We build roll forming lines for C and Z purlins, each to one customer's order. We need a flying punching station: it punches flat strip on the move, ahead of the shear and forming stands.

1. Volume: six stations a year.
2. Strip: galvanised, 1.5 to 3.5 mm thick, up to 450 MPa, 220 to 600 mm wide. It runs at a steady 1 m/s and must not slow for punching.
3. Holes: 18 mm round, single or in pairs across the strip, from the centre line to 250 mm on either side. Pairs have one hole on each side of the centre line or on it; those 100 mm or more apart are punched together. Hole positions are set by the line control, not by hand.
4. Rate: on average 1.5 pairs per metre, in irregular patterns. Spacing along the strip within 1 mm.
5. The station draws the strip from our decoiler with 4.5 kN.
6. Place: strip level 860 mm above the floor. Floor space 8 x 3.2 m, height 1.9 m. Beyond the exit, 6 m of floor is open. The slab takes 9 t.
7. Supplies: 400 V three-phase and oil at 200 bar. Cabinet and oil pump stand apart.
8. Surroundings: a heated hall with zinc flakes and oil film. Slugs must be kept off guides and drives.
9. Emergency stops to ISO 13850 at all four corners. We supply the fence.
10. Punches and dies are changed in the station, without lifting out a punching unit.
11. Cost: 330,000 euros a station for purchases and shop hours, without cabinet and pump.
12. Means: our shop turns, mills, laser-cuts and folds work up to about 3 m, and saws, welds and paints longer frames. Local suppliers cast, forge, mould, grind, harden, plate and cut gears.

## Design

**What a hole costs in force and time**

The largest hole needs π x 18 x 3.5 x 450 = 89 kN. The strip moves 300 mm during a punch cycle of about 0.3 s, so the tool must fly with it.

A pair of holes belongs together, so I put two presses in one portal across the strip. Two separate side carriages would double the rails' work and leave the pair's alignment to the control. Each press is a C-frame that closes the 89 kN within itself. Portal and bed then carry none of it.

How many portals? I estimate 900 kg each, or 1.3 t with the inertia of nuts and motors. Reversing from 1 m/s to 1 m/s at 2.5 m/s² takes 0.8 s. Two reversals, the punch and an equal run back make 2.2 s. At 1.5 pairs a second, three portals have 2.0 s each, which is too short. Four have 2.7 s, with little left for irregular patterns. Five have 3.3 s, so I take five.

**Five carriages on the same screws**

A turning screw can drive only one carriage, so the screws stand still and each carriage turns its own nuts. Rack and pinion would also do, but an upper rack needs a stiff, straight beam over its whole length. A screw only needs its ends held. I want drives above and below, because a portal 2 m wide and almost 1 m high would rack if driven from below alone.

There are four ball screws, 50 mm with a lead of 50, and four nuts per carriage. A 3 N·m servo drives each nut through a 22:44 toothed belt. That gives 2π x 6 / 0.05 = 754 N, or 2.7 kN for four after losses, with 8.1 kN at peak. The cycle above needs 1,300 x 2.5 = 3.3 kN for 1.6 s in 3.3 s, which is 2.3 kN effective. At 1 m/s the motor turns at 2,400 rpm of its 3,000. A matched bearing pair, 70 x 100, takes each nut's 2 kN peak.

Carriages pack to 452 mm: a 380 mm foot plus the shock absorbers' 72. Two absorbers of 450 J face the 650 J of one carriage at full speed. Two meeting head-on carry more, so distance sensors must stop them first.

**A bed too long to machine**

No table here takes 6.45 m, and sending it out would eat into the cost aim. The bed is three welded S355 girders. Once it is anchored, resin seats are cast under the three size 35 rails against a master bar. The girders come in half lengths, and most plates are flat pieces that can be turned over for the other hand. Sawing, laser cutting and welding suit six a year and keep the mass down for the slab.

Only the outer girders stand on the floor. The middle one hangs on cross tubes and will dip a little as carriages pass.

Portals are mostly 120 x 120 x 6 tube. Their feet and housing seats are faced after welding, so distortion doesn't reach rails or screws. Tripods of 80 mm tube hold the upper screws at 1,482 mm, and plates on the middle girder hold the lower ones at 372.

**Getting 89 kN into a slim nose**

A cylinder straight above the punch would need 89,000 / 20 = 4,450 mm², so a bore of 80. It would bring hoses to the middle of the strip, and it lunges as the slug breaks free. I lay a standard 50 mm cylinder along the arm instead. It gives 39 kN and rocks a lever of 105 to 55, which pushes a toggle. At 3.5 mm strip the toggle stands 14 degrees from straight, so the gain is about 105/55 / (2 tan 14°) = 3.8. After friction I expect 100 to 115 kN. The ram moves 17.3 mm and ends 2 degrees short of straight.

The short bushes at the toggle see 89,000 / cos 14° / (30 x 36) = 85 MPa and are hardened steel. The top pivot has 79 mm of length and sees 39 MPa, so bronze will do there. Levers and links are 42CrMo4.

The linkage puts the tail pin 540 mm behind the punch, which leaves a throat 460 deep. On the centre line the press must swallow 300 mm of strip, so this is enough. The upper arm is 140 wide, and the throat's roof slopes down toward the column, which makes the arm 160 deep there. It bends to 89,000 x 435 / 597,000 = 65 MPa. The 25 mm corner more than doubles that. I estimate 147 MPa against about 220 that cast steel bears for good, a margin of 1.5. Under a level roof the arm would be 134 deep and see 147 x (160 / 134)² = 210 MPa, with next to no margin. The lower arm is 146 deep and bored for the width screw, but the shoe welded under it helps: 89,000 x 435 / 616,000 = 63 MPa, so it matches the upper one.

Sixty frames a year pay for a pattern, so the C is a steel casting. Ram bore and die-holder spigot hole are bored on one axis after welding and stress relief. Punch and die are ground O1. The punch drops out under its nut and leaves from the front, as does the die.

**Setting the holes across the strip**

Each press slides 280 mm on a size 25 rail, from the centre line outward, and is steadied by a second rail above. Dog screws in upright slots let the arm spring without loading that rail. A 1.3 N·m servo through 5:1 turns a 25 x 10 screw: 2π x 6.5 / 0.01, less losses, is 3.2 kN. The 275 kg press needs far less. At 100 mm/s, a change of gauge by 250 mm takes 2.5 s of the 3.0 s between a portal's punches. A lead of 5 would take 5 s.

**Strip in, slugs out**

Two polyurethane rolls of 160 mm grip the strip, and the lower one is driven. The 430 N·m gearmotor gives 430 / 0.08 = 5.4 kN, and a nip of 12 kN at a friction of 0.45 passes it. At 1 m/s the rolls turn at 119 rpm, 12:1 below the motor. An idle wheel 200 mm round with 5,000 lines measures the strip to 0.04 mm.

Waisted rollers guide the edges at entry, exit and on the first carriage. One handwheel per guide moves both rollers on a right- and left-hand screw. Spouts and chutes take the slugs past middle rail and lower screws into pans.

**Oil, leads and building order**

Each carriage has one valve block, so only two hoses and the leads run through its 150 x 55 chain. Four chains nest in pairs on one side of the bed, and the fifth lies on the other. Screws, rails, servos, pulleys, cylinders, valves and chains are bought.

The bed is levelled, anchored and cast first. Rails follow, then complete portals with their presses, lower screws, end frames, upper screws, guides, feed and cables. A drive belt encircles its screw, so changing one means drawing the screw out at the exit. The longest is 5.8 m, and the open floor allows it.

**Check against the brief**

- Volume: the processes suit six a year.
- Force: to be tested. I estimate 100 kN against 89 at the worst friction assumed, before pressure losses in valves and hoses. These may take 22 bar at most, and have to be worked out before release. The frame's fatigue margin of 1.5 is an estimate too, and must be strain-gauged.
- Strip: guides take 194 to 689 mm and the feed stand passes up to 640, against 220 to 600: met. The die's 0.3 mm clearance a side suits thick strip; for strip up to 2 mm, ten closer dies with 0.15 mm must go with each station, but aren't in the model yet.
- Holes: 0 to 280 mm from the centre for 250, and pairs from about 81 mm for 100, met.
- Speed: 1 m/s takes 2,400 of 3,000 rpm and 2.3 of 2.7 kN, met. Rate and 1 mm spacing: to be tested. A gauge change of 250 mm leaves 0.5 s to spare between a portal's punches, so frequent wide changes can still cost rate where holes crowd together. Pairs closer than 81 mm take two strokes. Split over two portals, they leave each 5 / 3 = 1.7 s, under the 2.2 it needs. The five runs of 0.7 m also share less than 2.8 m, which is all that the packed carriages leave free between the overtravel switches. So the rate isn't shown until the buyer's patterns are known and the carriages' timing is worked out on them.
- Pull: missed. The gearmotor gives 5.4 kN, but the brief's pull takes a friction of 4.5 / 12 = 0.38, more than oil is likely to leave. The upper roll must be driven too; then 0.19 will do. Its turning shaft, bearings that follow the nip and the gears between the rolls have to be worked out. The model that follows doesn't have them, and the station can't be released without them. The grip on oily strip is then to be tested.
- Place: about 6.9 x 2.5 x 1.68 m of the 8 x 3.2 x 1.9, and 2.8 m wide with leads on the floor; strip at 860. Met.
- Mass: 7.5 to 8.5 t estimated against 9, too close for a guess. The pieces' masses have to be added up, with the second roll drive, before the slab is relied on.
- Supplies: 400 V and 200 bar, met.
- Slugs and dirt: runner blocks are sealed, but wipers for the ball nuts have still to be specified; slug catching is to be tested. Pans are emptied by hand.
- Stops: four buttons, 1 m high, met; stopping function to be tested.
- Tool change from the front: presses set right out leave about 480 mm between them, met.
- Means: the girders' half lengths are 3.2 m, against about 3 m. The shop must say whether it can take them; if not, they must be made in thirds.
- Cost: not costed; parts and hours must be priced against the 330,000 euros before release. Resin seats, sawn and laser-cut weldments and standard cylinders serve it.

Other weak spots: with all carriages at one end, an upper screw spans 3.4 m and sags about 1.1 mm even with its ends held. This bends the nuts too, and what it costs their life has to be settled with their maker. With rubber buffers at the bed's ends, overtravel braking would stop an estimated 4 to 8 mm before them. Worn brakes would use that up, and 38 mm further on the lower drives strike the screws' anchors. So two of the 450 J absorbers stand at each end instead, with their tips 40 mm further in. An overtravel stop ends on them, and when their stroke of 50 mm is used up, the lower drives have 28 mm left. The first carriage's guide rollers have less: set for strip wider than about 520 mm, they would strike the entry frame's inner legs 2 mm before the stroke ends. So the two absorbers at the entry are screwed out 10 mm further than the model shows, which leaves the rollers 8 mm. No table carries the strip between the presses, so thin strip will sag there, and a new end that hangs more than 23 mm low must be lifted by hand. To spare that hand, the control closes the carriages up at the entry for threading, and spreads them out as the fifth takes the end along to the exit. Over the last 0.6 m, 1.5 mm strip would still sag about 30 mm by its own weight, so a folded ramp before the exit guide lifts ends that hang up to 65 mm low. Whether this and the die holders' ramps are deep enough for curled strip has to be tried.

design.py (build123d, millimetres) builds the pieces and their assembly, and ends with product, the parts list, where each made piece names the folder of its shop programs. Part 1 of 6:

FILE: design.py
"""Flying purlin punching station: five portals, each with two toggle presses, on four standing ball screws.

X runs along the bed, Y across it, Z up. The strip enters at +X. Pieces of a portal are drawn for its
-Y half, pieces of a press about the middle of its die's face, pieces of a nut drive about the screw.
"""
import math
from collections import defaultdict

from build123d import *


# ---------------------------------------------------------------- Bed
BED_HALF = 3225  # each girder is welded from two lengths
BED_TOP, GIRDER_Y = 380, 925
FLANGE_W, FLANGE_T = 140, 20
WEB_H, WEB_T = 320, 12
SOLE_W, SOLE_T, SOLE_OUT = 260, 15, 60
WEB_TOP = BED_TOP - FLANGE_T
WEB_Z = WEB_TOP - WEB_H
SOLE_Z = WEB_Z - SOLE_T
RIB_T, RIB_X = 12, [590 + 605 * i for i in range(5)]
CROSS, CROSS_WALL, CROSS_Z, CROSS_X = 120, 6, 160, RIB_X[::2]  # cross tubes, in line with ribs and pads
CROSS_L = GIRDER_Y - WEB_T
PAD_W, PAD_L, PAD_T, PAD_Y = 140, 260, 20, 1070  # levelling pads
PAD_JACK, PAD_ANCHOR = (-32, -90), (32, -90)  # a jack screw, and a hole for an M20 floor anchor
ANCHOR_X, ANCHOR_T = 2630, 20  # brackets that stretch the lower screws
DECK_Y, DECK_RIB_X = 240, 3150  # seats of the end frames' inner sides
END_PLATE_T = 12
TRAY_L, TRAY_T, TRAY_Z, TRAY_OUT, TRAY_IN, TRAY_SCREW_Y = 2800, 2, 182, 1250, 1050, 1072
TRAY_X = RIB_X[2]
TRAY_SECTION = [(-TRAY_OUT, 290), (-TRAY_OUT, TRAY_Z), (-TRAY_IN, TRAY_Z), (-TRAY_IN, 270)]
PAN_FROM, PAN_TO, PAN_W, PAN_H, PAN_T = 2, 2580, 780, 60, 2
PAN_SECTION = [(-PAN_W / 2, PAN_H), (-PAN_W / 2, 0), (PAN_W / 2, 0), (PAN_W / 2, PAN_H)]
SHEET_R = 3  # inside radius of all thin sheet

# Profile rails: width, height, height over the block, the block's width, length and flange, its holes along and across, its thread
RAIL_35 = dict(w=34, h=29, over=48, block_w=100, block_l=112, flange=18, along=62, across=82, thread=10, hole=9, seat=(14, 12))
RAIL_25 = dict(w=23, h=22, over=36, block_w=70, block_l=84, flange=14, along=45, across=57, thread=8, hole=7, seat=(11, 9))
BED_RAIL_L = 5440
BED_RAIL_X = [40 + 80 * i for i in range(34)]
# The bed is too long for any table. Each rail lies on a resin seat with a shoulder, cast against a ground master bar that is set to 0.03 once the bed is anchored
RAIL_BED_T, RAIL_BED_OUT, RAIL_SHOULDER = 4, 10, 4
RAIL_Z = BED_TOP + RAIL_BED_T

# ---------------------------------------------------------------- End frames and beams
PARKED = (2000, 1250, 100, -1430, -2170)
TUBE, TUBE_WALL = 80, 4
BASE_L, BASE_W, BASE_OUT = 425, 800, 980
BASE_PLATE_Y, BASE_PLATE_T, BASE_BOLT_OUT = (-50, 35), 20, 30
BASE_BOLT_X = [-195 + 130 * i for i in range(4)]
BASE_X, BASE_Y = BED_HALF - BASE_L / 2, BASE_OUT - BASE_W / 2
BASE_SIDE_Y = (BASE_W - TUBE) / 2
BASE_TOP = BED_TOP + BASE_PLATE_T + TUBE
LEG_X = BED_HALF - BASE_L + TUBE / 2
LEG_LEAN, INNER_LEAN, STRUT_LEAN = 16, 19, 19
INNER_FOOT_Y, STRUT_FOOT_X = 225, 3180
BEAM_W, BEAM_H, BEAM_Y, BEAM_Z = 80, 100, 550, 1580
BUFFER_Z, BUFFER_BAR, BUFFER_L, BUFFER_OUT = 1345, 50, 148, 50  # arms for shock absorbers, whose bodies stand out far enough to spare the hoses on a lintel
HOME_Y, HOME_Z = -596, 1605  # faces of the home switches behind the flags
OVERTRAVEL_X = 2290  # where the flag of an outer carriage trips the stop circuit; its braking ends on the absorbers
BEAM_SWITCHES = (OVERTRAVEL_X, *PARKED, -OVERTRAVEL_X)

# ---------------------------------------------------------------- Portal
POST, POST_WALL, POST_Y, PORTAL_TOP = 120, 6, 1020, 1400
FOOT_L, FOOT_W, FOOT_T, FOOT_BLOCK_X = 380, 130, 16, 125  # feet and seats are faced together once the portal is welded
SHOCK_D, SHOCK_PITCH, SHOCK_L, SHOCK_STROKE, SHOCK_BUTTON, SHOCK_NUT = 36, 1.5, 138, 50, 12, (46, 10)  # two shock absorbers of 450 J between neighbours, and two at each end of the bed
SHOCK_LUG_T, SHOCK_LUG_W, SHOCK_LUG_H = 20, 60, 56
SHOCK_REACH = SHOCK_NUT[1] + SHOCK_STROKE + SHOCK_BUTTON
FOOT_Z = RAIL_Z + RAIL_35["over"]
SILL_Z = FOOT_Z + FOOT_T
SILL_TOP = SILL_Z + POST
BRIDGE_HALF, BRIDGE_H = 420, 100
BRIDGE_Z = SILL_TOP - BRIDGE_H
LINTEL_Z = PORTAL_TOP - POST
SEAT_T, SEAT_W, LOW_SEAT_T = 12, 70, 26  # welded pads under rails, nut housings and motors
SPLICE_W, SPLICE_H, SPLICE_T, SPLICE_Y, SPLICE_HOLES = 36, 90, 6, -32, 60
LOW_RAIL_Y, LOW_RAIL_L, TOP_RAIL_Y, TOP_RAIL_L, CROSS_RAIL_PITCH = -565, 740, -250, 480, 60
STOP_X, STOP_HEAD = 22, 16  # screw heads that end the width travel

# ---------------------------------------------------------------- Travel drive
SCREW_D, SCREW_LEAD, SCREW_STARTS, SCREW_END, SCREW_END_L = 49, 50, 2, 36, 40  # a 50 x 50 screw is 49 over its lands; its grooves are drawn as rings
SCREW_WASHER_D, SCREW_WASHER_T, SCREW_NUT_AF, SCREW_NUT_H = 66, 5, 55, 14
SLEEVE_D, SLEEVE_WALL, SCREW_KEYWAY = 60, 10, SCREW_D / 2 + 3.5  # keys keep the screws from turning
SCREW_SEAT = SCREW_D + 1  # drilled in place, through a jig that rides on the rails
HOUSING_BACK, HOUSING_FRONT, HOUSING_Y, HOUSING_Z, HOUSING_BORE = -25, 43, 80, 70, 92
HOUSING_FEET = [(x, y) for x in (-10, 28) for y in (-66, 66)]
TIE_PCD, TIES = 116, 8  # the ring of bolts that clamps the housing between bracket and motor plate
WING_T, WING_ROOT, WING_TIP, WING_TIP_H, WING_SHELF_T = 12, -35, -160, 20, 8  # the bracket's wings carry a shelf over the gearbox
TOP_SCREW_Y, LOW_SCREW_Y = 575, 285
TOP_SCREW_Z = PORTAL_TOP + SEAT_T + HOUSING_Z
LOW_SCREW_Z = BRIDGE_Z - LOW_SEAT_T - HOUSING_Z  # it is drawn out under the exit frames when a belt is changed
NUT_JOURNAL, NUT_D, NUT_FRONT, NUT_BACK = 70, 82, 90, HOUSING_BACK - 60
NUT_BEARING_D, NUT_BEARING_W, NUT_SHIM = 100, 32, 1.5  # pair of 71914, and a shim peeled until the motor plate nips it by 0.05
MOTOR_PLATE_T, BELT_CENTRES, GEARBOX_PILOT, GEARBOX_HOLES = 15, 125, 40, 52
GEARBOX_HALF, GEARBOX_L, BELT_SLOPE = 35, 80, 12
BELT_TAKE_UP = 2  # the motor slides this far each way
PULLEY_TEETH, PINION_TEETH, BELT_PITCH, BELT_W, BELT_T = 44, 22, 8, 20, 2.6  # HTD 8M
PULLEY_D, PINION_D = (round(n * BELT_PITCH / math.pi - 1.37, 1) for n in (PULLEY_TEETH, PINION_TEETH))
PULLEY_W, PULLEY_HUB = 22, 23
PULLEY_BACK = HOUSING_BACK - PULLEY_HUB - PULLEY_W
KEY_W, KEY_H, KEY_L, KEY_SUNK, KEYWAY_W = 10, 8, 20, 5, 10.2
MOTOR_PLATE_BACK = HOUSING_BACK - MOTOR_PLATE_T
MOTOR_PLATE_Y = (-168, HOUSING_Y)
COVER_T, COVER_X, COVER_Z = 1.5, NUT_BACK - 7, 75
COVER_Y = (MOTOR_PLATE_Y[0] - COVER_T, MOTOR_PLATE_Y[1] + COVER_T)
COVER_ENDS = [(HOUSING_FRONT - 1, COVER_Y[1]), (COVER_X, COVER_Y[1]), (COVER_X, COVER_Y[0]), (HOUSING_BACK, COVER_Y[0])]
COVER_SIDES = [(MOTOR_PLATE_BACK - 0.5, COVER_Z), (COVER_X, COVER_Z), (COVER_X, -COVER_Z), (MOTOR_PLATE_BACK - 0.5, -COVER_Z)]
COVER_RELIEF = 5
COVER_SCREW_X = (HOUSING_BACK - MOTOR_PLATE_T / 2, 9)  # in the motor plate's end and the housing's side
SERVO_X, SERVO_END, SERVO_PLUG_Z = HOUSING_BACK + GEARBOX_L / 2, -285, 18
FLAG_X, FLAG_T, FLAG_W, FLAG_TIP, FLAG_SECTION = 35, 2, 46, 20, [(-56, 0), (-23, 0), (-23, 66)]
FLAG_SCREWS = [(-15, -45), (0, -45)]

# ---------------------------------------------------------------- Width drive
WIDTH_Z, WIDTH_D, WIDTH_LEAD, WIDTH_TRAVEL, WIDTH_SCREW_L = 680, 25, 10, 280, 500  # each punch reaches from the centre line outward
WIDTH_WAY, WIDTH_HOLES, WIDTH_BOX, WIDTH_GEARBOX = 32, 54, 70, 60
WIDTH_BEARING = (20, 47, 20.6)  # double-row 3204
WIDTH_HOUSING_L, WIDTH_SHOULDER, WIDTH_SHOULDER_D = 32, 6, 40
WIDTH_FACE = -POST_Y - POST / 2 - SEAT_T
WIDTH_NUT_PCD = 51
WIDTH_SERVO_TOP, WIDTH_PLUG_X = 280, 15

# ---------------------------------------------------------------- Press (y from the punch, z from the die's face)
PASS_LINE = 860
SET_OUT = ((40, 170), (165, 165), (90, 90), (170, 170), (140, 140))  # near and far punch of each carriage, from the centre line
C_HALF, C_FACET, C_BEVEL, C_CROWN_R = 70, 35, (25, 54), 50  # facets on the back, and a bevel under each flank
SADDLE_T, SADDLE_HALF, SADDLE_Y, SADDLE_BLOCK_Y = 15, 95, (-630, -220), (-580, -270)
SADDLE_Z = SILL_TOP + SEAT_T + RAIL_25["over"] - PASS_LINE
SHOE_T, SHOE_BOLTS = 15, [(x, y) for x in (-80, 80) for y in (-595, -330)]
C_BOTTOM = SADDLE_Z + SADDLE_T + SHOE_T
C_BACK, C_WAIST, C_COLUMN, C_THROAT, C_NOSE, C_TOE, C_HEEL = -670, -600, -575, -460, -45, 35, -235
C_TOP, ARM_REAR, ARM_TOP, THROAT_TOP, THROAT_ROOT, THROAT_FLOOR, UNDERCUT_Z, TOE_Z = 300, 210, 177, 62, 34, -68, (-75, -135), -148  # the throat's roof slopes down to its root, where the upper arm is 160 deep
DIE_BED_W, DIE_BED_T, THROAT_R = 150, 20, 25
ANVIL = THROAT_FLOOR + DIE_BED_T
DIE_BED_SCREWS = [(x, -260) for x in (-28, 28)]  # from below, well ahead of the throat's root, where each stroke stretches the frame most
REST_PIN_D, REST_PIN_L, REST_PIN_Y, REST_PIN_TOP = 16, 65, -160, -1  # carries the strip behind the die
NOSE_X, NOSE_Z, NOSE_R, NOSE_GREASE_Z = 40, (46, 134), 10, 90
SHOE_OUT, SCREW_ROOM = 15, 30  # the width screw runs on into a hole in the frame
CHEEK_T, CHEEK_TOP, CHEEK_BACK, CHEEK_FRONT = 20, 359, -185, 30
ARM_END, CHEEK_FOOT = -150, 85  # ahead of here the arm is only as wide as its nose, and the cheeks run down its sides
CHEEK_IN, CHEEK_OUT = NOSE_X, NOSE_X + CHEEK_T
SWITCH_AT = [(-3, 257), (13, 230)]  # the knee covers the first as the punch leaves the stripper, the second once it is through
CARRIER_Y, CARRIER_W, CARRIER_T, CARRIER_BLOCK_Y, CARRIER_SCREW_Y = (-335, -45), 100, 10, -130, -160
SPINE_H, SPINE_END, GIB_T, GIB_H, GIB_END, GIB_SCREW_Y = 15, -170, 10, 26, -140, (-315, -220)  # a red bar is bolted to each side of the carrier's spine
CARRIER_TOP = LINTEL_Z - SEAT_T - RAIL_25["over"] - PASS_LINE
CARRIER_HALF, CARRIER_SCREW_Z, CARRIER_ASIDE = CHEEK_IN - 1, CHEEK_TOP - 13, 40
CARRIER_Z, SPINE_HALF = CARRIER_TOP - CARRIER_T, CARRIER_HALF - GIB_T
DOG_D, DOG_L, DOG_SCREW_L, DOG_SLOT = 8.5, 6, 35, (8.7, 4)  # a dog point in an upright slot on each side steadies the press and lets its arm spring
TAIL_PIVOT, LEVER_PIVOT, TOP_PIVOT = (-540, 254), (-190, 212), (0, 321)
LUG_HALF, LUG_Z, LUG_FRONT, LUG_GAP, LUG_WEB, LUG_CORNER, LUG_SCREW = 60, (220, 300), -516, 31, 10, 28, (40, 232)
CYLINDER_L, CYLINDER_BORE, CYLINDER_ROD, CYLINDER_D, STROKE = 315, 50, 28, 60, 65
CLEVIS_W, PORT_Z, PORTS = 56, 46, [(-12, 75), (12, 205)]
LEVER_SHORT, LEVER_LONG, PUSH_L, TOGGLE_L = 55, 105, 175, 80  # the linkage between the cheeks
LINK_T, TOGGLE_T, LOWER_T, PUSH_T, LINK_GAP = 30, 36, 10, 10, 0.5
LINK_R, LOWER_R, UPPER_BOSS = 27, 25, 32
EAR_T, EAR_R, EAR_FOOT, EAR_IN = 12, 26, 70, LINK_T / 2 + LINK_GAP  # the lever stands behind the cheeks, between two ears on the arm
NIPPLE, GREASE_HOLE, GREASE_GROOVE = 6, 3, (2, 0.5)  # every bush has a nipple, a hole and a groove
LINKAGE_W = 2 * (CHEEK_IN - LINK_GAP)
LOWER_W = TOGGLE_T + 2 * (LINK_GAP + LOWER_T)
PIN, SMALL_PIN, PIN_HEAD_T, PIN_TAIL = 30, 24, 5, 4
PIVOT_SHIM, END_FLOAT = (42, 2), 0.2  # shim rings behind the circlip take up the scatter of the rolled cheeks and their paint
TAIL_GRIP = 2 * LUG_HALF + END_FLOAT
PIVOT_GRIP, LEVER_GRIP = (2 * half + END_FLOAT + PIVOT_SHIM[1] for half in (CHEEK_OUT, EAR_IN + EAR_T))
PIN_HEAD = {PIN: 38, SMALL_PIN: 34}
CLIPS = {PIN: (28.6, 1.6, 1.5), SMALL_PIN: (22.9, 1.3, 1.2)}  # DIN 471: the groove's diameter and width, the clip's thickness
SLIP_FIT, PRESS_FIT, BUSH_PLAY = 0.03, 0.05, 0.09  # pressing a bush in takes half its play
BUSH_D = {PIN: 36, SMALL_PIN: 30}
RAM_D, RAM_HEAD_D, RAM_HEAD_Z, RAM_TOP, RAM_FLAT, RAM_BOTTOM, RAM_BUSH_D = 50, 62, 153, 27, 27, NOSE_Z[0], 56
HOLE_D, PUNCH_SHANK, PUNCH_TIP, PUNCH_POINT, PUNCH_L, PUNCH_HEAD, PUNCH_HEAD_H, TOOL_FIT = 18, 20, 16, 20, 45, 23, 6, 0.02  # shank and head as ISO 8020, shortened
PUNCH_NUT, PUNCH_NUT_PITCH, PUNCH_NUT_LEAD, PUNCH_NUT_AF, PUNCH_NUT_HEX, PUNCH_NUT_RELIEF = 30, 1.5, 2, 36, (37, 44), (27.5, 2.65)  # clamps the head in the ram
DIE_D, DIE_H, DIE_EDGE, DIE_LAND, DIE_CLEARANCE, DIE_RELIEF, SLUG_WAY = 40, 25, 0.3, 6, 0.3, 21, 25  # the die lies flush in its holder; reground dies and punches are packed up with shims
SPIGOT_D, SPIGOT_BORE, SPIGOT_IN, SPIGOT_OUT = 30, 21.5, 22.5, DIE_BED_T + 8  # reaches through the bed and centres the holder under the ram
HOLDER_SCREW, HOLDER_BACK, HOLDER_HALF, HOLDER_FLAT, HOLDER_RAMP = (36, -40), -55, 65, 25, 30  # the ramps lift the end of a strip that hangs up to 23 low
STRIPPER_T, STRIPPER_W, STRIPPER_Z, STRIPPER_STEP, STRIPPER_LEAD = 20, 76, 6, 120, 12
STRIPPER_TAB_T, STRIPPER_TAB_W, STRIPPER_TOP, STRIPPER_FOOT = 8, 52, 145, (70, 12)
STRIPPER_SCREWS = [(y, z) for y in (-26, 26) for z in (81, 105)]
EYE_T, EYE_W, EYE_Y, EYE_Z, EYE_GLAND = 28, 24, -132, (52, 82), 6  # a sensor beside each nose sees that there is strip in the throat
EYE_SCREWS = [(EYE_Y + y, 73) for y in (-6, 6)]
# A spout on each press drops its slugs into a chute on the bridge, which takes them past middle rail and lower screw to the pans.
CHUTE_T, SPOUT_SLOPE, SPOUT_Z, SPOUT_X, SPOUT_SCREWS = 2, 30, -174, (-20, 90), [(-8, 40), (22, 58)]  # the spout
SPOUT_SECTION = [(-25, 14), (-25, 0), (C_TOE + CHUTE_T, 0), (C_TOE + CHUTE_T, 74)]
CHUTE_SLOPE, CHUTE_MOUTH, CHUTE_L, CHUTE_W, CHUTE_SCREWS = 25, (-315, 452), 390, 70, [(100, 18), (195, 18)]
CHUTE_SECTION = [(POST / 2, 30), (POST / 2, 0), (POST / 2 + CHUTE_W, 0), (POST / 2 + CHUTE_W, 120)]

# ---------------------------------------------------------------- Oil and cables
BLOCK_L, BLOCK_W, BLOCK_H, BLOCK_TOP, BLOCK_SPACER, BLOCK_SCREW = 130, 100, 65, 1345, 40, (40, -55)
BLOCK_Y = -POST_Y - POST / 2 - BLOCK_SPACER - BLOCK_W / 2
VALVE_X, VALVE_H, VALVE_PT, VALVE_AB = 24, 50, 10.4, 8.75  # ISO 4401-03, with P toward -X
VALVE_SCREWS = [(-15.5, 21.5), (15.5, 21.5), (-16.25, -19), (16.25, -19)]
P_GALLERY, T_GALLERY, WORK_PORT = (0, -42), (-32, -24), (21, 15)  # drillings
PORT, PORT_PITCH, PORT_DEPTH = 14, 1.5, 14
TEE_OUT, TEE_UP, TEE_DOWN, ELBOW_OUT, NIPPLE_L = 35, 60, 60, 32, 40
BENT_NECK, BENT_TAIL, BENT_TURN = 30, 42, 60  # the hoses of the near press leave by 45 degree fittings, turned toward the post's corner
UNION, UNION_HEX, UNION_END, UNION_NUT = 18, 6, 15, (8, 21)  # tee and elbow sit on straight studs by swivel nuts, ISO 8434-1
JUNCTION_Z, JUNCTION_H, JUNCTION_HOLES = 1150, 130, 110  # sensor boxes
JUNCTION_SOCKETS, PLUG_L = [(y, z) for z in (36, 12, -12, -36) for y in (-12, 12)], 20
GAP_SENSOR_AT, GAP_SENSOR, GAP_GLAND = (-1052, 1371), (15, 28, 32), 6  # each measures the gap to the carriage upstream
GAP_PITCH = (16, 18)  # of its four holes; one screw goes into the post and one into the lintel
GAP_SIDES = (None, "far", "near", "near", "far")  # those on the far corners
SENSOR_H, SENSOR_HOLES = 56, 40
SENSOR_REACH = 30  # the edge sensor's lens lies inboard of its screws, under the narrowest strip
EARTH_AT, EARTH_PLINTH_Y, LUG_L, LUG_T = (-1040, 640), -50, 22, 1.2  # earth screws on posts and plinth
CLAMP_Y, CLAMP_Z, CLAMP_T, CLAMP_HOLE = -830, 520, 20, 13
CONNECTOR_AT = ((200, 180), (200, 298), (-200, 298), (-200, 180), (200, 180))  # x and z of each carriage's base connector
CONNECTOR_L, CONNECTOR_H, CONNECTOR_T, SOCKET_PITCH, SOCKET_ROWS = 340, 110, 50, 48, 52
BULKHEAD_X, BULKHEAD_Z, BULKHEAD_H, COUPLING_PITCH = (320, 110, -110, -320, 320), 85, 50, 80  # the oil has bulkheads of its own, below the plugs
CONNECTOR_PAD_L, CONNECTOR_PAD_T, CONNECTOR_HOLES = 190, 12, 165
STOP_Z, STOP_BOX, STOP_POST, STOP_POST_Y = 1000, 70, 60, (-765, 385)  # a stop button at each corner of the station
CHAIN_W, CHAIN_H, CHAIN_Y, CHAIN_LINK, CHAIN_WALL = 150, 55, -1165, 67, 8
CHAIN_R, CHAIN_FIXED = {"outer": 160, "inner": 100}, 480
CHAIN_FLOOR = {"outer": TRAY_Z + TRAY_T + 0.5, "inner": TRAY_Z + TRAY_T + CHAIN_H + 1}
CHAINS = (("outer", 1, 2600), ("inner", 1, 2240), ("inner", -1, 1410), ("outer", -1, 2220), ("outer", 1, 2700))  # nest, hand, middle of the bend; the fifth, on the far side
CHAIN_START, CHAIN_SCREW_X, CHAIN_END_SCREWS = 165, 190, (20, 50)
BRACKET_T, BRACKET_R, BRACKET_L, BRACKET_H, BRACKET_BOLT_Z, BRACKET_BOLT_Y = 5, 5, 215, 100, 590, (-1045, -990)
NUT_BAR = (10, 30, 84)  # inside the post, behind the bracket

# ---------------------------------------------------------------- Strip guides (x from the shaft)
GUIDE_Z, CARRIED_GUIDE_X, END_GUIDE_X = 787, 200, 3000
SHELF_T, SHELF_HALF, SHELF_W = 20, 470, 130
EXIT_RAMP, EXIT_RAMP_HALF, EXIT_RAMP_SCREWS = [(30, 0), (105, 0), (105, 355), (305, 287)], 200, [(50, -150), (50, 150)]  # stands on the shelf, and lifts the end of a strip that hangs up to 65 low
GUIDE_POST, GUIDE_POST_Y, GUIDE_PLATE_T, GUIDE_FOOT, GUIDE_FOOT_HOLE = 70, (110, 390), 12, (110, 156), (40, 67)
GUIDE_BLOCK_X, GUIDE_BLOCK_T, GUIDE_BLOCK_H, GUIDE_BLOCK_OFF, GUIDE_BLOCK_SCREWS = (-82, 35), 35, 50, 40, (-71, -26)
GUSSET_T, GUSSET_W, GUSSET_H = 6, 20, 50
HEAD_X, HEAD_T, HEAD_TOP, HEAD_HOLE_D, HEAD_HOLE_AT = (GUIDE_BLOCK_X[0], 78), 50, 45, 35, (48, 10)  # heads of the inner posts
SKID_T, SKID_SCREWS = 8, (-48, 12)
GUIDE_BEARING, GUIDE_SEAT, GUIDE_SHOULDER, RACE_FIT = (20, 37, 9), 10, 30, 0.02  # a 61904 pressed into each outer block
GUIDE_SCREW_D, GUIDE_LEAD, GUIDE_NUT_D, GUIDE_ROD_D, GUIDE_ROD_X = 24, 5, 36, 20, -50
GUIDE_END = GUIDE_POST_Y[1] + GUIDE_BLOCK_OFF + GUIDE_BLOCK_T / 2
SLIDE_X, SLIDE_L, SLIDE_Z, SLIDE_Y, ROLLER_X = (-75, 80), 70, (-23, 52), 180, 50
ROLLER_D, ROLLER_WAIST, ROLLER_H, ROLLER_COVE, ROLLER_GAP = 84, 66, 37, 16, 2.5
ROLLER_BEARING, ROLLER_SHOULDER, ROLLER_SPACER, ROLLER_PIN_L = (12, 32, 15.9), 27, 14, 30  # a double-row 3201 on an ISO 7379 screw
ROLLER_BORE, ROLLER_SEAT = ROLLER_BEARING[1] - RACE_FIT, ROLLER_SPACER + ROLLER_BEARING[2] - ROLLER_GAP
SHAFT_D, STUB_D, STUB_L, CROSS_PIN = 32, 16, 30, 5
WHEEL_Y, WHEEL_D = {"small": -1040, "large": -865}, {"small": 100, "large": 160}
STEADY_T, STEADY_H, STEADY_Y = 12, 90, -1000

# ---------------------------------------------------------------- Feed stand
# Both rolls are covered with polyurethane, which is the nip's spring: 12 kN at a friction of 0.45 pass the gearmotor's 430 N m
FEED_X, FEED_D, FEED_CORE, FEED_W, FEED_HUB, FEED_HUB_D, FEED_SHAFT, FEED_PIN = 3300, 160, 120, 130, 22, 80, 40, 12  # the rolls
FEED_Z = PASS_LINE - FEED_D / 2
NIP_SQUEEZE, PINCH_AXLE, TYRE_BAND, TYRE_FIT = 0.5, 60, 130, 0.08
PINCH_HUB_D, PINCH_HUB_W = 75, FEED_W + 0.4
PINCH_Z = PASS_LINE + FEED_D / 2 - NIP_SQUEEZE
COLLAR_D, COLLAR_W = 90, 20  # DIN 705
STAND_Y, STAND_T, STAND_HALF, FLANGE_BOLTS = 320, 20, 65, 144
BEARER_Y, BEARER_HALF, BEARER_TOP = 90, 100, 835  # the feed shaft's bearings stand close to its roll, under the strip
GUARD_T, GUARD_X, GUARD_Z, GUARD_TOP_HALF, GUARD_SLOT = 2, (3215, 3335, 3412), (700, 1040), 270, (-4, 8)  # over the in-running nip
GUARD_Y = STAND_Y + STAND_T + GUARD_T
GUARD_SIDES = [(GUARD_X[1], -GUARD_Y), (GUARD_X[2], -GUARD_Y), (GUARD_X[2], GUARD_Y), (GUARD_X[1], GUARD_Y)]
GUARD_HOOD = [(GUARD_X[2], GUARD_Z[0]), (GUARD_X[2], GUARD_Z[1]), (GUARD_X[0], GUARD_Z[1])]
GUARD_SCREWS = [(FEED_X + 50, z) for z in (800, 980)]
GAUGE_Z, GAUGE_D, GAUGE_OUT, GAUGE_BASE = 745, 64, 40, 15  # an idle wheel measures the strip, and a sensor finds its end
PINCH_SLOT, JACK_LUG, JACK_LUG_Z = (22, 32), (40, 20, 40), 48  # jack screws set the nip for each strip
FEED_KEY = (12, 8, 80)  # DIN 6885 A
PLINTH_X, PLINTH_W, PLINTH_H, PLINTH_WALL, PLINTH_Y, TIE_Y = 3400, 250, 200, 8, (-800, 420), 250
PLINTH_TOP = SOLE_Z + PLINTH_H
STOP_POST_X = PLINTH_X + (PLINTH_W + STOP_POST) / 2
PEDESTAL, PEDESTAL_Y, PEDESTAL_TOP, PEDESTAL_PLATE, PEDESTAL_FOOT, PEDESTAL_BOLT = 160, -490, 668, 20, 240, 100
MOTOR_SHIM = 2  # the gearmotor is lined up with the shaft on shims
PEDESTAL_Z = PLINTH_TOP + PEDESTAL_PLATE
GEARMOTOR_Y, GEARMOTOR_HALF, GEARMOTOR_BOLTS = -500, 100, [(x, y) for x in (-50, 120) for y in (-122, 122)]

X, Y, Z = Vector(1, 0, 0), Vector(0, 1, 0), Vector(0, 0, 1)
CUT = Mode.SUBTRACT
COARSE = {4: 0.7, 5: 0.8, 6: 1, 8: 1.25, 10: 1.5, 12: 1.75, 14: 2, 20: 2.5}
CLEAR = {4: 4.5, 5: 5.5, 6: 6.6, 8: 9, 10: 11, 12: 13.5, 14: 16, 20: 22}
COUNTERBORE = {6: 11, 8: 15, 10: 18}
POINT = 118  # of the drills


def sin(degrees):
    return math.sin(math.radians(degrees))


def cos(degrees):
    return math.cos(math.radians(degrees))


def tan(degrees):
    return math.tan(math.radians(degrees))


def span(a, b):
    """Slope, in degrees, of the line from a to b."""
    return math.degrees(math.atan2(b[1] - a[1], b[0] - a[0]))


def reach(a, length, angle):
    return a[0] + length * cos(angle), a[1] + length * sin(angle)


def joint_of(a, from_a, b, from_b, side):
    """Where two links from a and b meet, to the left (1) or right (-1) of the line a-b."""
    d = math.dist(a, b)
    return reach(a, from_a, span(a, b) + side * math.degrees(math.acos((from_a**2 + d**2 - from_b**2) / (2 * from_a * d))))


def linkage(stroke):
    """The pins of rod, push links, knee and ram at that stroke of the cylinder."""
    rod = joint_of(TAIL_PIVOT, CYLINDER_L + stroke, LEVER_PIVOT, LEVER_LONG, 1)
    push = reach(LEVER_PIVOT, LEVER_SHORT, span(LEVER_PIVOT, rod))
    knee = joint_of(push, PUSH_L, TOP_PIVOT, TOGGLE_L, -1)
    return rod, push, knee, (0, 2 * knee[1] - TOP_PIVOT[1])


# The ram travels 17.3. It meets 3.5 mm strip with the toggle 14 degrees from straight and 3.9 times the cylinder's force, and ends 2 degrees short of straight.
ROD_PIN, PUSH_PIN, KNEE_PIN, RAM_PIN = linkage(0)
LEG_FOOT_Y = TOP_SCREW_Y + (TOP_SCREW_Z - BASE_TOP) * tan(LEG_LEAN)
STRUT_L = (STRUT_FOOT_X - LEG_X - TUBE / 2) / sin(STRUT_LEAN)

# ================================================================ Features
HOLES = []  # the hole table of the piece last built
SAWN = []  # and its line in the cutting list
PLANES = {"X": Plane.YZ, "Y": Plane.XZ, "Z": Plane.XY}
ON_END = (Align.CENTER, Align.CENTER, Align.MIN)


def outline(*corners):
    """A polygon; a third number rounds that corner."""
    with BuildSketch() as sketch:
        with BuildLine():
            Polyline(*[c[:2] for c in corners], close=True)
        make_face()
        for x, y, radius in (c for c in corners if len(c) == 3):
            fillet(sketch.vertices().sort_by_distance((x, y, 0))[0], radius)
    return sketch.sketch


def oblong(u, v, radius=0):
    return outline(*[(a, b, radius) if radius else (a, b) for a, b in ((u[0], v[0]), (u[1], v[0]), (u[1], v[1]), (u[0], v[1]))])


def two_eyes(first, second, centres):
    """Two circles on the u axis and their common tangents."""
    angle = math.degrees(math.acos((first - second) / centres))
    a, b = reach((0, 0), first, angle), reach((centres, 0), second, angle)
    with BuildSketch() as sketch:
        with BuildLine():
            ThreePointArc(a, (-first, 0), (a[0], -a[1]))
            Line((a[0], -a[1]), (b[0], -b[1]))
            ThreePointArc((b[0], -b[1]), (centres + second, 0), b)
            Line(b, a)
        make_face()
    return sketch.sketch


def slot(centre, width, length, angle=0):
    with BuildSketch() as sketch:
        with Locations(centre):
            SlotOverall(length, width, rotation=angle)
    return sketch.sketch


def folded(line, thickness, radius):
    """Section of bent sheet; the metal lies to the left of the line."""
    headings = [span(a, b) for a, b in zip(line, line[1:])]
    turns = [(b - a + 180) % 360 - 180 for a, b in zip(headings, headings[1:])]
    face, back = [line[0]], [reach(line[0], thickness, headings[0] + 90)]
    for corner, heading, turn in zip(line[1:], headings, turns):
        face.append((*corner, radius + thickness * (turn > 0)))
        back.append((*reach(corner, thickness / cos(turn / 2), heading + turn / 2 + 90), radius + thickness * (turn < 0)))
    return outline(*face, line[-1], reach(line[-1], thickness, headings[-1] + 90), *back[::-1])


def both(half):
    return -half, half


def grid(u, v):
    return [(a, b) for a in both(u / 2) for b in both(v / 2)]


def prism(sketch, axis, extent, mode=Mode.ADD):
    """Extrudes along an axis a sketch in (y, z), (x, z) or (x, y)."""
    way = {"X": X, "Y": Y, "Z": Z}[axis]
    extrude(sketch.moved(Location(way * extent[0]) * PLANES[axis].location), amount=extent[1] - extent[0], dir=way, mode=mode)


def box(x, y, z, mode=Mode.ADD):
    with Locations((sum(x) / 2, sum(y) / 2, sum(z) / 2)):
        Box(abs(x[1] - x[0]), abs(y[1] - y[0]), abs(z[1] - z[0]), mode=mode)


def facing(point, way):
    return Plane(origin=point, z_dir=way).location


def rod(d, points, way, length, mode=Mode.ADD):
    with Locations(*[facing(p, way) for p in points]):
        Cylinder(d / 2, length, align=ON_END, mode=mode)


def hexagon(across, point, way, length, mode=Mode.ADD):
    with BuildSketch() as sketch:
        RegularPolygon(across / 2, 6, major_radius=False)
    extrude(sketch.sketch.moved(facing(point, way)), amount=length, dir=way, mode=mode)


def turned(profile, way=Z, at=(0, 0, 0), mode=Mode.ADD):
    """Revolves a profile of (diameter, length along the axis)."""
    section = outline(*[(p[0] / 2, *p[1:]) for p in profile])
    revolve(section.moved(facing(at, way) * Plane.XZ.location), Axis(at, way), mode=mode)


def sleeve(bore, outside, start, end, lead_in=0.5):
    """Profile of a ring with its outer edges broken."""
    c = lead_in
    return [(bore, start), (outside - 2 * c, start), (outside, start + c), (outside, end - c), (outside - 2 * c, end), (bore, end)]


def bar(section, axis, extent, start=(0, 0), end=(0, 0), centre=(0, 0, 0)):
    """A length of stock; start and end are each cut's mitre and bevel."""
    plane = Plane(Location(centre) * {"X": Plane.YZ, "Y": Plane.ZX, "Z": Plane.XY}[axis].location)
    with BuildSketch() as sketch:
        if section["type"] == "round":
            Circle(section["d"] / 2)
        elif section["type"] == "tube":
            Circle(section["d"] / 2)
            Circle(section["d"] / 2 - section["wall"], mode=CUT)
        elif section["type"] == "rect":
            Rectangle(section["w"], section["h"])
        else:
            RectangleRounded(section["w"], section["h"], section["r"])
            RectangleRounded(section["w"] - 2 * section["wall"], section["h"] - 2 * section["wall"], section["r"] - section["wall"], mode=CUT)
    spare = 200
    extrude(sketch.sketch.moved(plane.offset(extent[0] - spare).location), amount=extent[1] - extent[0] + 2 * spare)
    for at, (mitre, bevel), keep in ((extent[0], start, Keep.TOP), (extent[1], end, Keep.BOTTOM)):
        split(bisect_by=Plane(plane.offset(at).origin, z_dir=plane.z_dir - plane.x_dir * tan(mitre) - plane.y_dir * tan(bevel)), keep=keep)
    SAWN.append(dict(axis=axis, centre=centre, section=section, extent=extent, start=start, end=end))


def hollow(w, h, wall):
    return dict(type="box", w=w, h=h, wall=wall, r=2 * wall)


def flat(w, h):
    return dict(type="rect", w=w, h=h)


def round_bar(d):
    return dict(type="round", d=d)


def drill(d, points, way, depth, blind=False, kind="drill", **more):
    """Holes from points on the surface; a blind one ends in the drill's point."""
    rod(d, points, way, depth, CUT)
    if blind:
        with Locations(*[facing(Vector(p) + way * depth, way) for p in points]):
            Cone(d / 2, 0, d / 2 / tan(POINT / 2), align=ON_END, mode=CUT)
    HOLES.extend(dict(kind=kind, d=d, at=tuple(p), way=tuple(way), depth=depth, blind=blind, **more) for p in points)


def tap(size, points, way, depth, blind=False, pitch=None):
    pitch = pitch or COARSE[size]
    drill(round(size - pitch + 0.01, 1), points, way, depth + 3 * pitch * blind, blind, "tap", size=size, pitch=pitch, thread=depth)
    rod(size, points, way, depth, CUT)


def ream(d, points, way, depth):
    drill(d, points, way, depth, kind="ream")


def bore(d, point, way, depth, fit=True, lead_in=0):
    """A milled round seat; a fit is finished with the boring head."""
    drill(d, [point], way, depth, kind="bore" if fit else "pocket", lead_in=lead_in)
    if lead_in:
        with Locations(facing(point, way)):
            Cone(d / 2 + lead_in, d / 2, lead_in, align=ON_END, mode=CUT)


def countersink(size, points, way, depth):
    """For ISO 10642."""
    head = round(2.24 * size + 0.1, 1)
    drill(CLEAR[size], points, way, depth, sink=head)
    with Locations(*[facing(p, way) for p in points]):
        Cone(head / 2, 0, head / 2, align=ON_END, mode=CUT)


def counterbore(size, points, way, depth, sunk):
    """For ISO 4762."""
    drill(CLEAR[size], points, way, depth)
    for point in points:
        bore(COUNTERBORE[size], point, way, sunk, fit=False)


def on(axis, level, points):
    """Points of a sketch, in the plane at that level along the axis."""
    return [{"X": (level, a, b), "Y": (a, level, b), "Z": (a, b, level)}[axis] for a, b in points]


def placed(place, points):
    return [tuple((place * Pos(*p)).position) for p in points]


def block_holes(rail, centres, axis):
    """The holes of runner blocks, in plan, on a rail that runs along X or Y."""
    pattern = grid(rail["along"], rail["across"]) if axis == "X" else grid(rail["across"], rail["along"])
    return [(x + a, y + b) for x, y in centres for a, b in pattern]


def cross_rail_holes(length):
    count = length // CROSS_RAIL_PITCH
    return [(i - (count - 1) / 2) * CROSS_RAIL_PITCH for i in range(count)]


# ================================================================ Bed
def make_top_flange():
    with BuildPart() as flange:
        bar(flat(FLANGE_W, FLANGE_T), "X", (0, BED_HALF))
        tap(8, [(x, 0, FLANGE_T / 2) for x in BED_RAIL_X], -Z, FLANGE_T)
        drill(CLEAR[12], [(BASE_X + x, GIRDER_Y - BASE_Y - BASE_SIDE_Y - BASE_BOLT_OUT, FLANGE_T / 2) for x in BASE_BOLT_X], -Z, FLANGE_T)
    return flange.part


def make_middle_flange():
    with BuildPart() as flange:
        bar(flat(FLANGE_W, FLANGE_T), "X", (0, BED_HALF))
        tap(8, [(x, 0, FLANGE_T / 2) for x in BED_RAIL_X], -Z, FLANGE_T)
    return flange.part


def make_web():
    with BuildPart() as web:
        bar(flat(WEB_T, WEB_H), "X", both(BED_HALF / 2))
    return web.part


def make_bottom_flange():
    with BuildPart() as flange:
        bar(flat(SOLE_W, SOLE_T), "X", both(BED_HALF / 2))
    return flange.part


def make_rib():
    """Stiffens the web and carries the chain tray; y from the web's face."""
    face = GIRDER_Y + WEB_T / 2
    tip = face - TRAY_OUT + 10
    with BuildPart() as rib:
        prism(outline((0, WEB_Z), (-180, WEB_Z), (-170, TRAY_Z - 30, 10), (tip, TRAY_Z - 15), (tip, TRAY_Z), (-110, TRAY_Z), (-60, WEB_TOP), (0, WEB_TOP)), "X", both(RIB_T / 2))
        tap(6, [(0, face - TRAY_SCREW_Y, TRAY_Z)], -Z, 13, blind=True)
    return rib.part


def make_end_plate():
    with BuildPart() as plate:
        bar(flat(END_PLATE_T, FLANGE_W), "Z", (WEB_Z, WEB_TOP))
    return plate.part


def make_cross_tube():
    with BuildPart() as tube:
        bar(hollow(CROSS, CROSS, CROSS_WALL), "Y", both(CROSS_L / 2))
        tap(6, [(0, 0, CROSS / 2)], -Z, CROSS_WALL)
    return tube.part


def make_levelling_pad():
    with BuildPart() as pad:
        prism(oblong(both(PAD_W / 2), both(PAD_L / 2), 25), "Z", (-PAD_T, 0))
        tap(20, [(*PAD_JACK, 0)], -Z, PAD_T)
        drill(CLEAR[20], [(*PAD_ANCHOR, 0)], -Z, PAD_T)
    return pad.part


def make_screw_anchor():
    with BuildPart() as anchor:
        root, edge = WEB_T / 2, FLANGE_W / 2
        prism(outline((root, 140), (LOW_SCREW_Y + 50, LOW_SCREW_Z - 65, 20), (LOW_SCREW_Y + 50, LOW_SCREW_Z + 50, 20), (LOW_SCREW_Y - 50, LOW_SCREW_Z + 50, 20),
                      (edge + 60, BED_TOP), (edge, BED_TOP), (edge, WEB_TOP), (root, WEB_TOP)), "X", both(ANCHOR_T / 2))
        drill(SCREW_SEAT, [(ANCHOR_T / 2, LOW_SCREW_Y, LOW_SCREW_Z)], -X, ANCHOR_T)
        box(both(ANCHOR_T / 2), (LOW_SCREW_Y, LOW_SCREW_Y + SCREW_KEYWAY), (LOW_SCREW_Z - KEYWAY_W / 2, LOW_SCREW_Z + KEYWAY_W / 2), CUT)
    return anchor.part


def make_deck():
    with BuildPart() as deck:
        prism(oblong((ANCHOR_X + ANCHOR_T, BED_HALF), (FLANGE_W / 2, DECK_Y)), "Z", both(FLANGE_T / 2))
        drill(CLEAR[12], [(BASE_X + x, BASE_Y - BASE_SIDE_Y - BASE_BOLT_OUT, FLANGE_T / 2) for x in BASE_BOLT_X[::3]], -Z, FLANGE_T)
    return deck.part


def make_deck_rib():
    with BuildPart() as rib:
        prism(outline((WEB_T / 2, WEB_TOP - 180), (30, WEB_TOP - 180), (DECK_Y - 10, WEB_TOP - 25), (DECK_Y - 10, WEB_TOP), (WEB_T / 2, WEB_TOP)), "X", both(RIB_T / 2))
    return rib.part


def make_connector_pad():
    with BuildPart() as pad:
        bar(flat(CONNECTOR_PAD_T, 40), "X", both(CONNECTOR_PAD_L / 2), centre=(0, -CONNECTOR_PAD_T / 2, 0))
        tap(6, [(x, -CONNECTOR_PAD_T, 0) for x in both(CONNECTOR_HOLES / 2)], Y, CONNECTOR_PAD_T)
    return pad.part


def chain_end_holes(nest):
    """(x from the bed's middle, z) of the screws through the tray's wall."""
    return [(CHAIN_FIXED + x, CHAIN_FLOOR[nest] + CHAIN_H / 2) for x in CHAIN_END_SCREWS]


def make_chain_tray():
    with BuildPart() as tray:
        prism(folded(TRAY_SECTION, TRAY_T, SHEET_R), "X", both(TRAY_L / 2))
        drill(CLEAR[6], [(x - TRAY_X, -TRAY_SCREW_Y, TRAY_Z + TRAY_T) for x in RIB_X[::2]], -Z, TRAY_T)
        drill(CLEAR[6], [(s * (x - TRAY_X), -TRAY_OUT, z) for s in (1, -1) for nest in CHAIN_R for x, z in chain_end_holes(nest)], Y, TRAY_T)
    return tray.part


def make_slug_pan():
    with BuildPart() as pan:
        prism(folded(PAN_SECTION, PAN_T, SHEET_R), "X", (PAN_FROM, PAN_TO))
        drill(CLEAR[6], [(x, 0, PAN_T) for x in CROSS_X[:2]], -Z, PAN_T)
    return pan.part


# ================================================================ End frames
def make_base_plate():
    with BuildPart() as plate:
        prism(oblong(both(BASE_L / 2), BASE_PLATE_Y, 5), "Z", (0, BASE_PLATE_T))
        tap(12, [(x, -BASE_BOLT_OUT, BASE_PLATE_T) for x in BASE_BOLT_X], -Z, BASE_PLATE_T)
    return plate.part


def base_tube(length):
    with BuildPart() as tube:
        bar(hollow(TUBE, TUBE, TUBE_WALL), "X", both((length - TUBE) / 2), (45, 0), (-45, 0))
        drill(6, [(0, TUBE / 2, 0)], -Y, TUBE_WALL)  # vent
    return tube.part


def make_base_side():
    return base_tube(BASE_L)


def make_base_end():
    return base_tube(BASE_W)


def make_outer_leg():
    with BuildPart() as leg:
        bar(hollow(TUBE, TUBE, TUBE_WALL), "Z", (0, (BEAM_Z - BASE_TOP) / cos(LEG_LEAN)), (0, LEG_LEAN), (0, LEG_LEAN))
        drill(SLEEVE_D, [(TUBE / 2, 0, (TOP_SCREW_Z - BASE_TOP) / cos(LEG_LEAN))], -X, TUBE)
    return leg.part


def make_screw_sleeve():
    """Takes the screw's pull into both walls of the leg, and its key."""
    with BuildPart() as tube:
        bar(dict(type="tube", d=SLEEVE_D, wall=SLEEVE_WALL), "Z", both(TUBE / 2))
        drill(SCREW_SEAT, [(0, 0, TUBE / 2)], -Z, TUBE)
        box((0, SCREW_KEYWAY), both(KEYWAY_W / 2), both(TUBE / 2), CUT)
    return tube.part


def make_inner_leg():
    spread = LEG_LEAN + INNER_LEAN
    with BuildPart() as leg:
        bar(hollow(TUBE, TUBE, TUBE_WALL), "Z", (0, ((LEG_FOOT_Y - INNER_FOOT_Y) * cos(LEG_LEAN) - TUBE / 2) / sin(spread)), (0, -INNER_LEAN), (0, 90 - spread))
        drill(6, [(0, -TUBE / 2, 60)], Y, TUBE_WALL)  # vent
    return leg.part


def strut(hand):
    with BuildPart() as tube:
        bar(hollow(TUBE, TUBE, TUBE_WALL), "Z", (0, STRUT_L), (-hand * STRUT_LEAN, math.degrees(math.atan(tan(LEG_LEAN) / cos(STRUT_LEAN)))), (hand * (90 - STRUT_LEAN), 0))
        drill(6, [(0, TUBE / 2, 60)], -Y, TUBE_WALL)  # vent
    return tube.part


def make_right_strut():
    return strut(1)


def make_left_strut():
    return strut(-1)


def overhead_beam(switches):
    with BuildPart() as beam:
        bar(hollow(BEAM_W, BEAM_H, TUBE_WALL), "X", both(LEG_X + TUBE / 2 - BEAM_H / 2), (0, 45), (0, -45))
        if switches:
            tap(12, [(x + FLAG_X, -BEAM_W / 2, HOME_Z - BEAM_Z - BEAM_H / 2) for x in switches], Y, TUBE_WALL, pitch=1)
    return beam.part


def make_near_beam():
    return overhead_beam(BEAM_SWITCHES)


def make_far_beam():
    return overhead_beam(())


def make_buffer_arm():
    with BuildPart() as arm:
        bar(hollow(BUFFER_BAR, BUFFER_BAR, TUBE_WALL), "Z", (0, BUFFER_L))
    return arm.part


# ================================================================ Portal
CHUTE_PLACE = Pos(0, *CHUTE_MOUTH) * Rot(CHUTE_SLOPE, 0, 0)
GAP_HOLES = [(GAP_SENSOR_AT[0] + s * GAP_PITCH[0] / 2, GAP_SENSOR_AT[1] + s * GAP_PITCH[1] / 2) for s in (-1, 1)]

def make_post():
    with BuildPart() as post:
        bar(hollow(POST, POST, POST_WALL), "Z", (SILL_Z + POST / 2, PORTAL_TOP - POST / 2), (0, 45), (0, -45))
        drill(WIDTH_WAY, [(0, -POST / 2, WIDTH_Z)], Y, POST)
        for side in (1, -1):
            drill(CLEAR[8], [(side * POST / 2, y + POST_Y, BRACKET_BOLT_Z) for y in BRACKET_BOLT_Y], X * -side, POST_WALL)
            tap(6, [(side * POST / 2, EARTH_AT[0] + POST_Y, EARTH_AT[1])], X * -side, POST_WALL)
            tap(4, [(side * POST / 2, GAP_HOLES[0][0] + POST_Y, GAP_HOLES[0][1])], X * -side, POST_WALL)
        tap(5, [(-POST / 2, 0, JUNCTION_Z + z) for z in both(JUNCTION_HOLES / 2)], X, POST_WALL)
    return post.part


def make_nut_bar():
    thickness, height, length = NUT_BAR
    with BuildPart() as strip:
        bar(flat(height, thickness), "Y", both(length / 2))
        tap(8, [(thickness / 2, y + POST_Y, 0) for y in BRACKET_BOLT_Y], -X, thickness)
    return strip.part


def make_lintel():
    with BuildPart() as lintel:
        bar(hollow(POST, POST, POST_WALL), "Y", (-POST_Y, 0), (-45, 0))
        for side in (1, -1):
            tap(6, [(side * POST / 2, SPLICE_Y, z) for z in both(SPLICE_HOLES / 2)], X * -side, POST_WALL)
            tap(4, [(side * POST / 2, GAP_HOLES[1][0], GAP_HOLES[1][1] - LINTEL_Z - POST / 2)], X * -side, POST_WALL)
    return lintel.part


def make_sill():
    with BuildPart() as sill:
        bar(hollow(POST, POST, POST_WALL), "Y", (-POST_Y, -BRIDGE_HALF), (45, 0))
        for side in (1, -1):
            tap(6, [(side * POST / 2, CLAMP_Y, CLAMP_Z - SILL_Z - POST / 2)], X * -side, POST_WALL)
    return sill.part


def make_bridge():
    with BuildPart() as bridge:
        bar(hollow(BRIDGE_H, POST, POST_WALL), "Y", both(BRIDGE_HALF))
        for x, y, z in placed(CHUTE_PLACE, on("X", POST / 2, CHUTE_SCREWS)):
            for side in (1, -1):
                tap(6, [(side * x, side * y, z - BRIDGE_Z - BRIDGE_H / 2)], X * -side, POST_WALL)
    return bridge.part


def make_splice_plate():
    with BuildPart() as plate:
        prism(oblong(both(SPLICE_W / 2), both(SPLICE_H / 2), 4), "X", (0, SPLICE_T))
        countersink(6, [(SPLICE_T, 0, z) for z in both(SPLICE_HOLES / 2)], -X, SPLICE_T)
    return plate.part


FOOT_HOLES = block_holes(RAIL_35, [(x, 0) for x in both(FOOT_BLOCK_X)], "X")
MIDDLE_FOOT_HOLES = block_holes(RAIL_35, [(-FOOT_BLOCK_X, 0)], "X")


def make_foot():
    with BuildPart() as foot:
        prism(oblong(both(FOOT_L / 2), both(FOOT_W / 2), 10), "Z", (0, FOOT_T))
        drill(CLEAR[10], on("Z", FOOT_T, FOOT_HOLES), -Z, FOOT_T)
    return foot.part


def foot_lug(threaded):
    with BuildPart() as lug:
        bar(flat(SHOCK_LUG_T, SHOCK_LUG_W), "Z", both(SHOCK_LUG_H / 2))
        if threaded:
            tap(SHOCK_D, [(SHOCK_LUG_T / 2, 0, 0)], -X, SHOCK_LUG_T, pitch=SHOCK_PITCH)
    return lug.part


def make_shock_lug():
    return foot_lug(True)


def make_striker():
    return foot_lug(False)


def make_middle_foot():
    height = BRIDGE_Z - FOOT_Z
    with BuildPart() as foot:
        bar(flat(120, height), "X", (-FOOT_L / 2 + 10, POST / 2 - 15), centre=(0, 0, height / 2))
        drill(CLEAR[10], on("Z", height, MIDDLE_FOOT_HOLES), -Z, height)
    return foot.part


def rail_seat(length, stops=()):
    with BuildPart() as seat:
        bar(flat(SEAT_T, SEAT_W), "Y", both(length / 2), centre=(0, 0, SEAT_T / 2))
        tap(6, [(0, y, SEAT_T) for y in cross_rail_holes(length)], -Z, SEAT_T)
        if stops:
            tap(10, on("Z", SEAT_T, stops), -Z, SEAT_T)
    return seat.part


WIDTH_STOPS = [(STOP_X, y + s * (RAIL_25["block_l"] + STOP_HEAD) / 2 - LOW_RAIL_Y) for y, s in ((SADDLE_BLOCK_Y[0] - WIDTH_TRAVEL, -1), (SADDLE_BLOCK_Y[1], 1))]


def make_low_rail_seat():
    return rail_seat(LOW_RAIL_L, WIDTH_STOPS)


def make_top_rail_seat():
    return rail_seat(TOP_RAIL_L)


def make_housing_seat():
    with BuildPart() as seat:
        prism(oblong((HOUSING_BACK + 1, HOUSING_FRONT + 5), both(HOUSING_Y - 1), 5), "Z", (0, SEAT_T))
        tap(10, on("Z", SEAT_T, HOUSING_FEET), -Z, SEAT_T)
    return seat.part


def make_low_housing_seat():
    with BuildPart() as seat:
        bar(flat(LOW_SEAT_T, SEAT_W), "Y", both(HOUSING_Y - 1), centre=(HOUSING_BACK + 1 + SEAT_W / 2, 0, LOW_SEAT_T / 2))
        tap(10, on("Z", 0, HOUSING_FEET), Z, LOW_SEAT_T)
    return seat.part


def make_motor_seat():
    with BuildPart() as seat:
        prism(oblong(both(45), (-45, 100), 5), "Y", (0, SEAT_T))
        drill(WIDTH_WAY, [(0, 0, 0)], Y, SEAT_T)
        tap(6, on("Y", 0, grid(WIDTH_HOLES, WIDTH_HOLES)), Y, SEAT_T)
    return seat.part


def make_valve_spacer():
    with BuildPart() as spacer:
        bar(flat(BLOCK_SPACER, 40), "X", both(BLOCK_SCREW[0] + 10))
        tap(8, [(x, -BLOCK_SPACER / 2, 0) for x in both(BLOCK_SCREW[0])], Y, 18, blind=True)
    return spacer.part


def chain_seat(nest):
    """Height of the underside of a chain's upper run."""
    return CHAIN_FLOOR[nest] + 2 * CHAIN_R[nest]


def bracket_section(nest, hand):
    floor = chain_seat(nest) - BRACKET_T
    return [(hand * POST / 2, BRACKET_BOLT_Z + 20), (hand * POST / 2, floor), (hand * BRACKET_L, floor)][::hand]


BRACKET_Y = (CHAIN_Y - CHAIN_W / 2 - 5, CHAIN_Y + CHAIN_W / 2 + 5, BRACKET_BOLT_Y[1] + 18)  # outer edge, inner edge, tip of the arm


def bracket_upright(nest):
    """Corners (y, z) of the upright, from the inner edge round to the outer."""
    outer, inner, tip = BRACKET_Y
    top, low = BRACKET_BOLT_Z + 20, chain_seat(nest) + BRACKET_H
    shoulder = [(inner - 25, top), (inner - 25 - (top - low), low)] if top - low > 20 else []
    return [(inner, BRACKET_BOLT_Z - 20), (tip, BRACKET_BOLT_Z - 20), (tip, top), *shoulder, (outer, low if shoulder else top, 15)]


def chain_bracket(nest, hand):
    outer, inner, tip = BRACKET_Y
    seat = chain_seat(nest)
    with BuildPart() as bracket:
        prism(folded(bracket_section(nest, hand), BRACKET_T, BRACKET_R), "Y", (outer, tip))
        prism(outline((outer, seat - BRACKET_T), (inner, seat - BRACKET_T), *bracket_upright(nest)), "X", both(BRACKET_L), Mode.INTERSECT)
        drill(CLEAR[8], [(hand * POST / 2, y, BRACKET_BOLT_Z) for y in BRACKET_BOLT_Y], X * hand, BRACKET_T)
        drill(CLEAR[6], [(hand * CHAIN_SCREW_X, CHAIN_Y + y, seat) for y in both(50)], -Z, BRACKET_T)
    return bracket.part


def make_outer_right_bracket():
    return chain_bracket("outer", 1)


def make_inner_right_bracket():
    return chain_bracket("inner", 1)


def make_outer_left_bracket():
    return chain_bracket("outer", -1)


def make_inner_left_bracket():
    return chain_bracket("inner", -1)


# ================================================================ Travel drive
GEARBOX_AT = reach((0, 0), BELT_CENTRES, 180 + BELT_SLOPE)
GEARBOX_SCREWS = [(GEARBOX_AT[0] + y, GEARBOX_AT[1] + z) for y, z in grid(GEARBOX_HOLES, GEARBOX_HOLES)]
HOUSING_TIES = [reach((0, 0), TIE_PCD / 2, (i + 0.5) * 360 / TIES) for i in range(TIES)]
HOUSING_SUNK = 11
WING_Z = GEARBOX_AT[1] + GEARBOX_HALF
WING_EDGE = [(WING_ROOT, HOUSING_Z), (WING_TIP, WING_Z + WING_TIP_H)]
WING_IN, WING_BACK = -HOUSING_Y - 1, HOUSING_BACK + 1


def make_nut_housing():
    length = HOUSING_FRONT - HOUSING_BACK
    with BuildPart() as housing:
        box((HOUSING_BACK, HOUSING_FRONT), both(HOUSING_Y), both(HOUSING_Z))
        bore(HOUSING_BORE, (HOUSING_BACK, 0, 0), X, length, fit=False)
        bore(NUT_BEARING_D, (HOUSING_BACK, 0, 0), X, NUT_BEARING_W + NUT_SHIM, lead_in=1)
        drill(CLEAR[6], on("X", HOUSING_FRONT, HOUSING_TIES), -X, length)
        counterbore(10, on("Z", HOUSING_Z, HOUSING_FEET), -Z, 2 * HOUSING_Z, HOUSING_SUNK)
        for side in (1, -1):
            tap(6, [(COVER_SCREW_X[1], side * HOUSING_Y, 0)], Y * -side, 12, blind=True)
        tap(5, [(FLAG_X + x, y, HOUSING_Z) for x, y in FLAG_SCREWS], -Z, 10, blind=True)
    return housing.part


def make_bracket_plate():
    """The front of a nut's bracket; it is turned over for the other hand."""
    foot = 1 - HOUSING_Z
    with BuildPart() as plate:
        prism(outline((-HOUSING_Y, foot), (HOUSING_Y, foot), (HOUSING_Y, HOUSING_Z), *WING_EDGE, (WING_TIP, WING_Z), (-HOUSING_Y, WING_Z, 4)), "X", both(WING_T / 2))
        drill(HOUSING_BORE, [(WING_T / 2, 0, 0)], -X, WING_T)
        drill(CLEAR[6], on("X", WING_T / 2, HOUSING_TIES), -X, WING_T)
    return plate.part


def make_bracket_shelf():
    with BuildPart() as plate:
        prism(oblong((WING_BACK, HOUSING_FRONT), (WING_TIP, WING_IN)), "Z", both(WING_SHELF_T / 2))
        prism(slot((SERVO_X, GEARBOX_AT[0]), CLEAR[8], CLEAR[8] + 2 * BELT_TAKE_UP, 90), "Z", both(WING_SHELF_T / 2), CUT)
    return plate.part
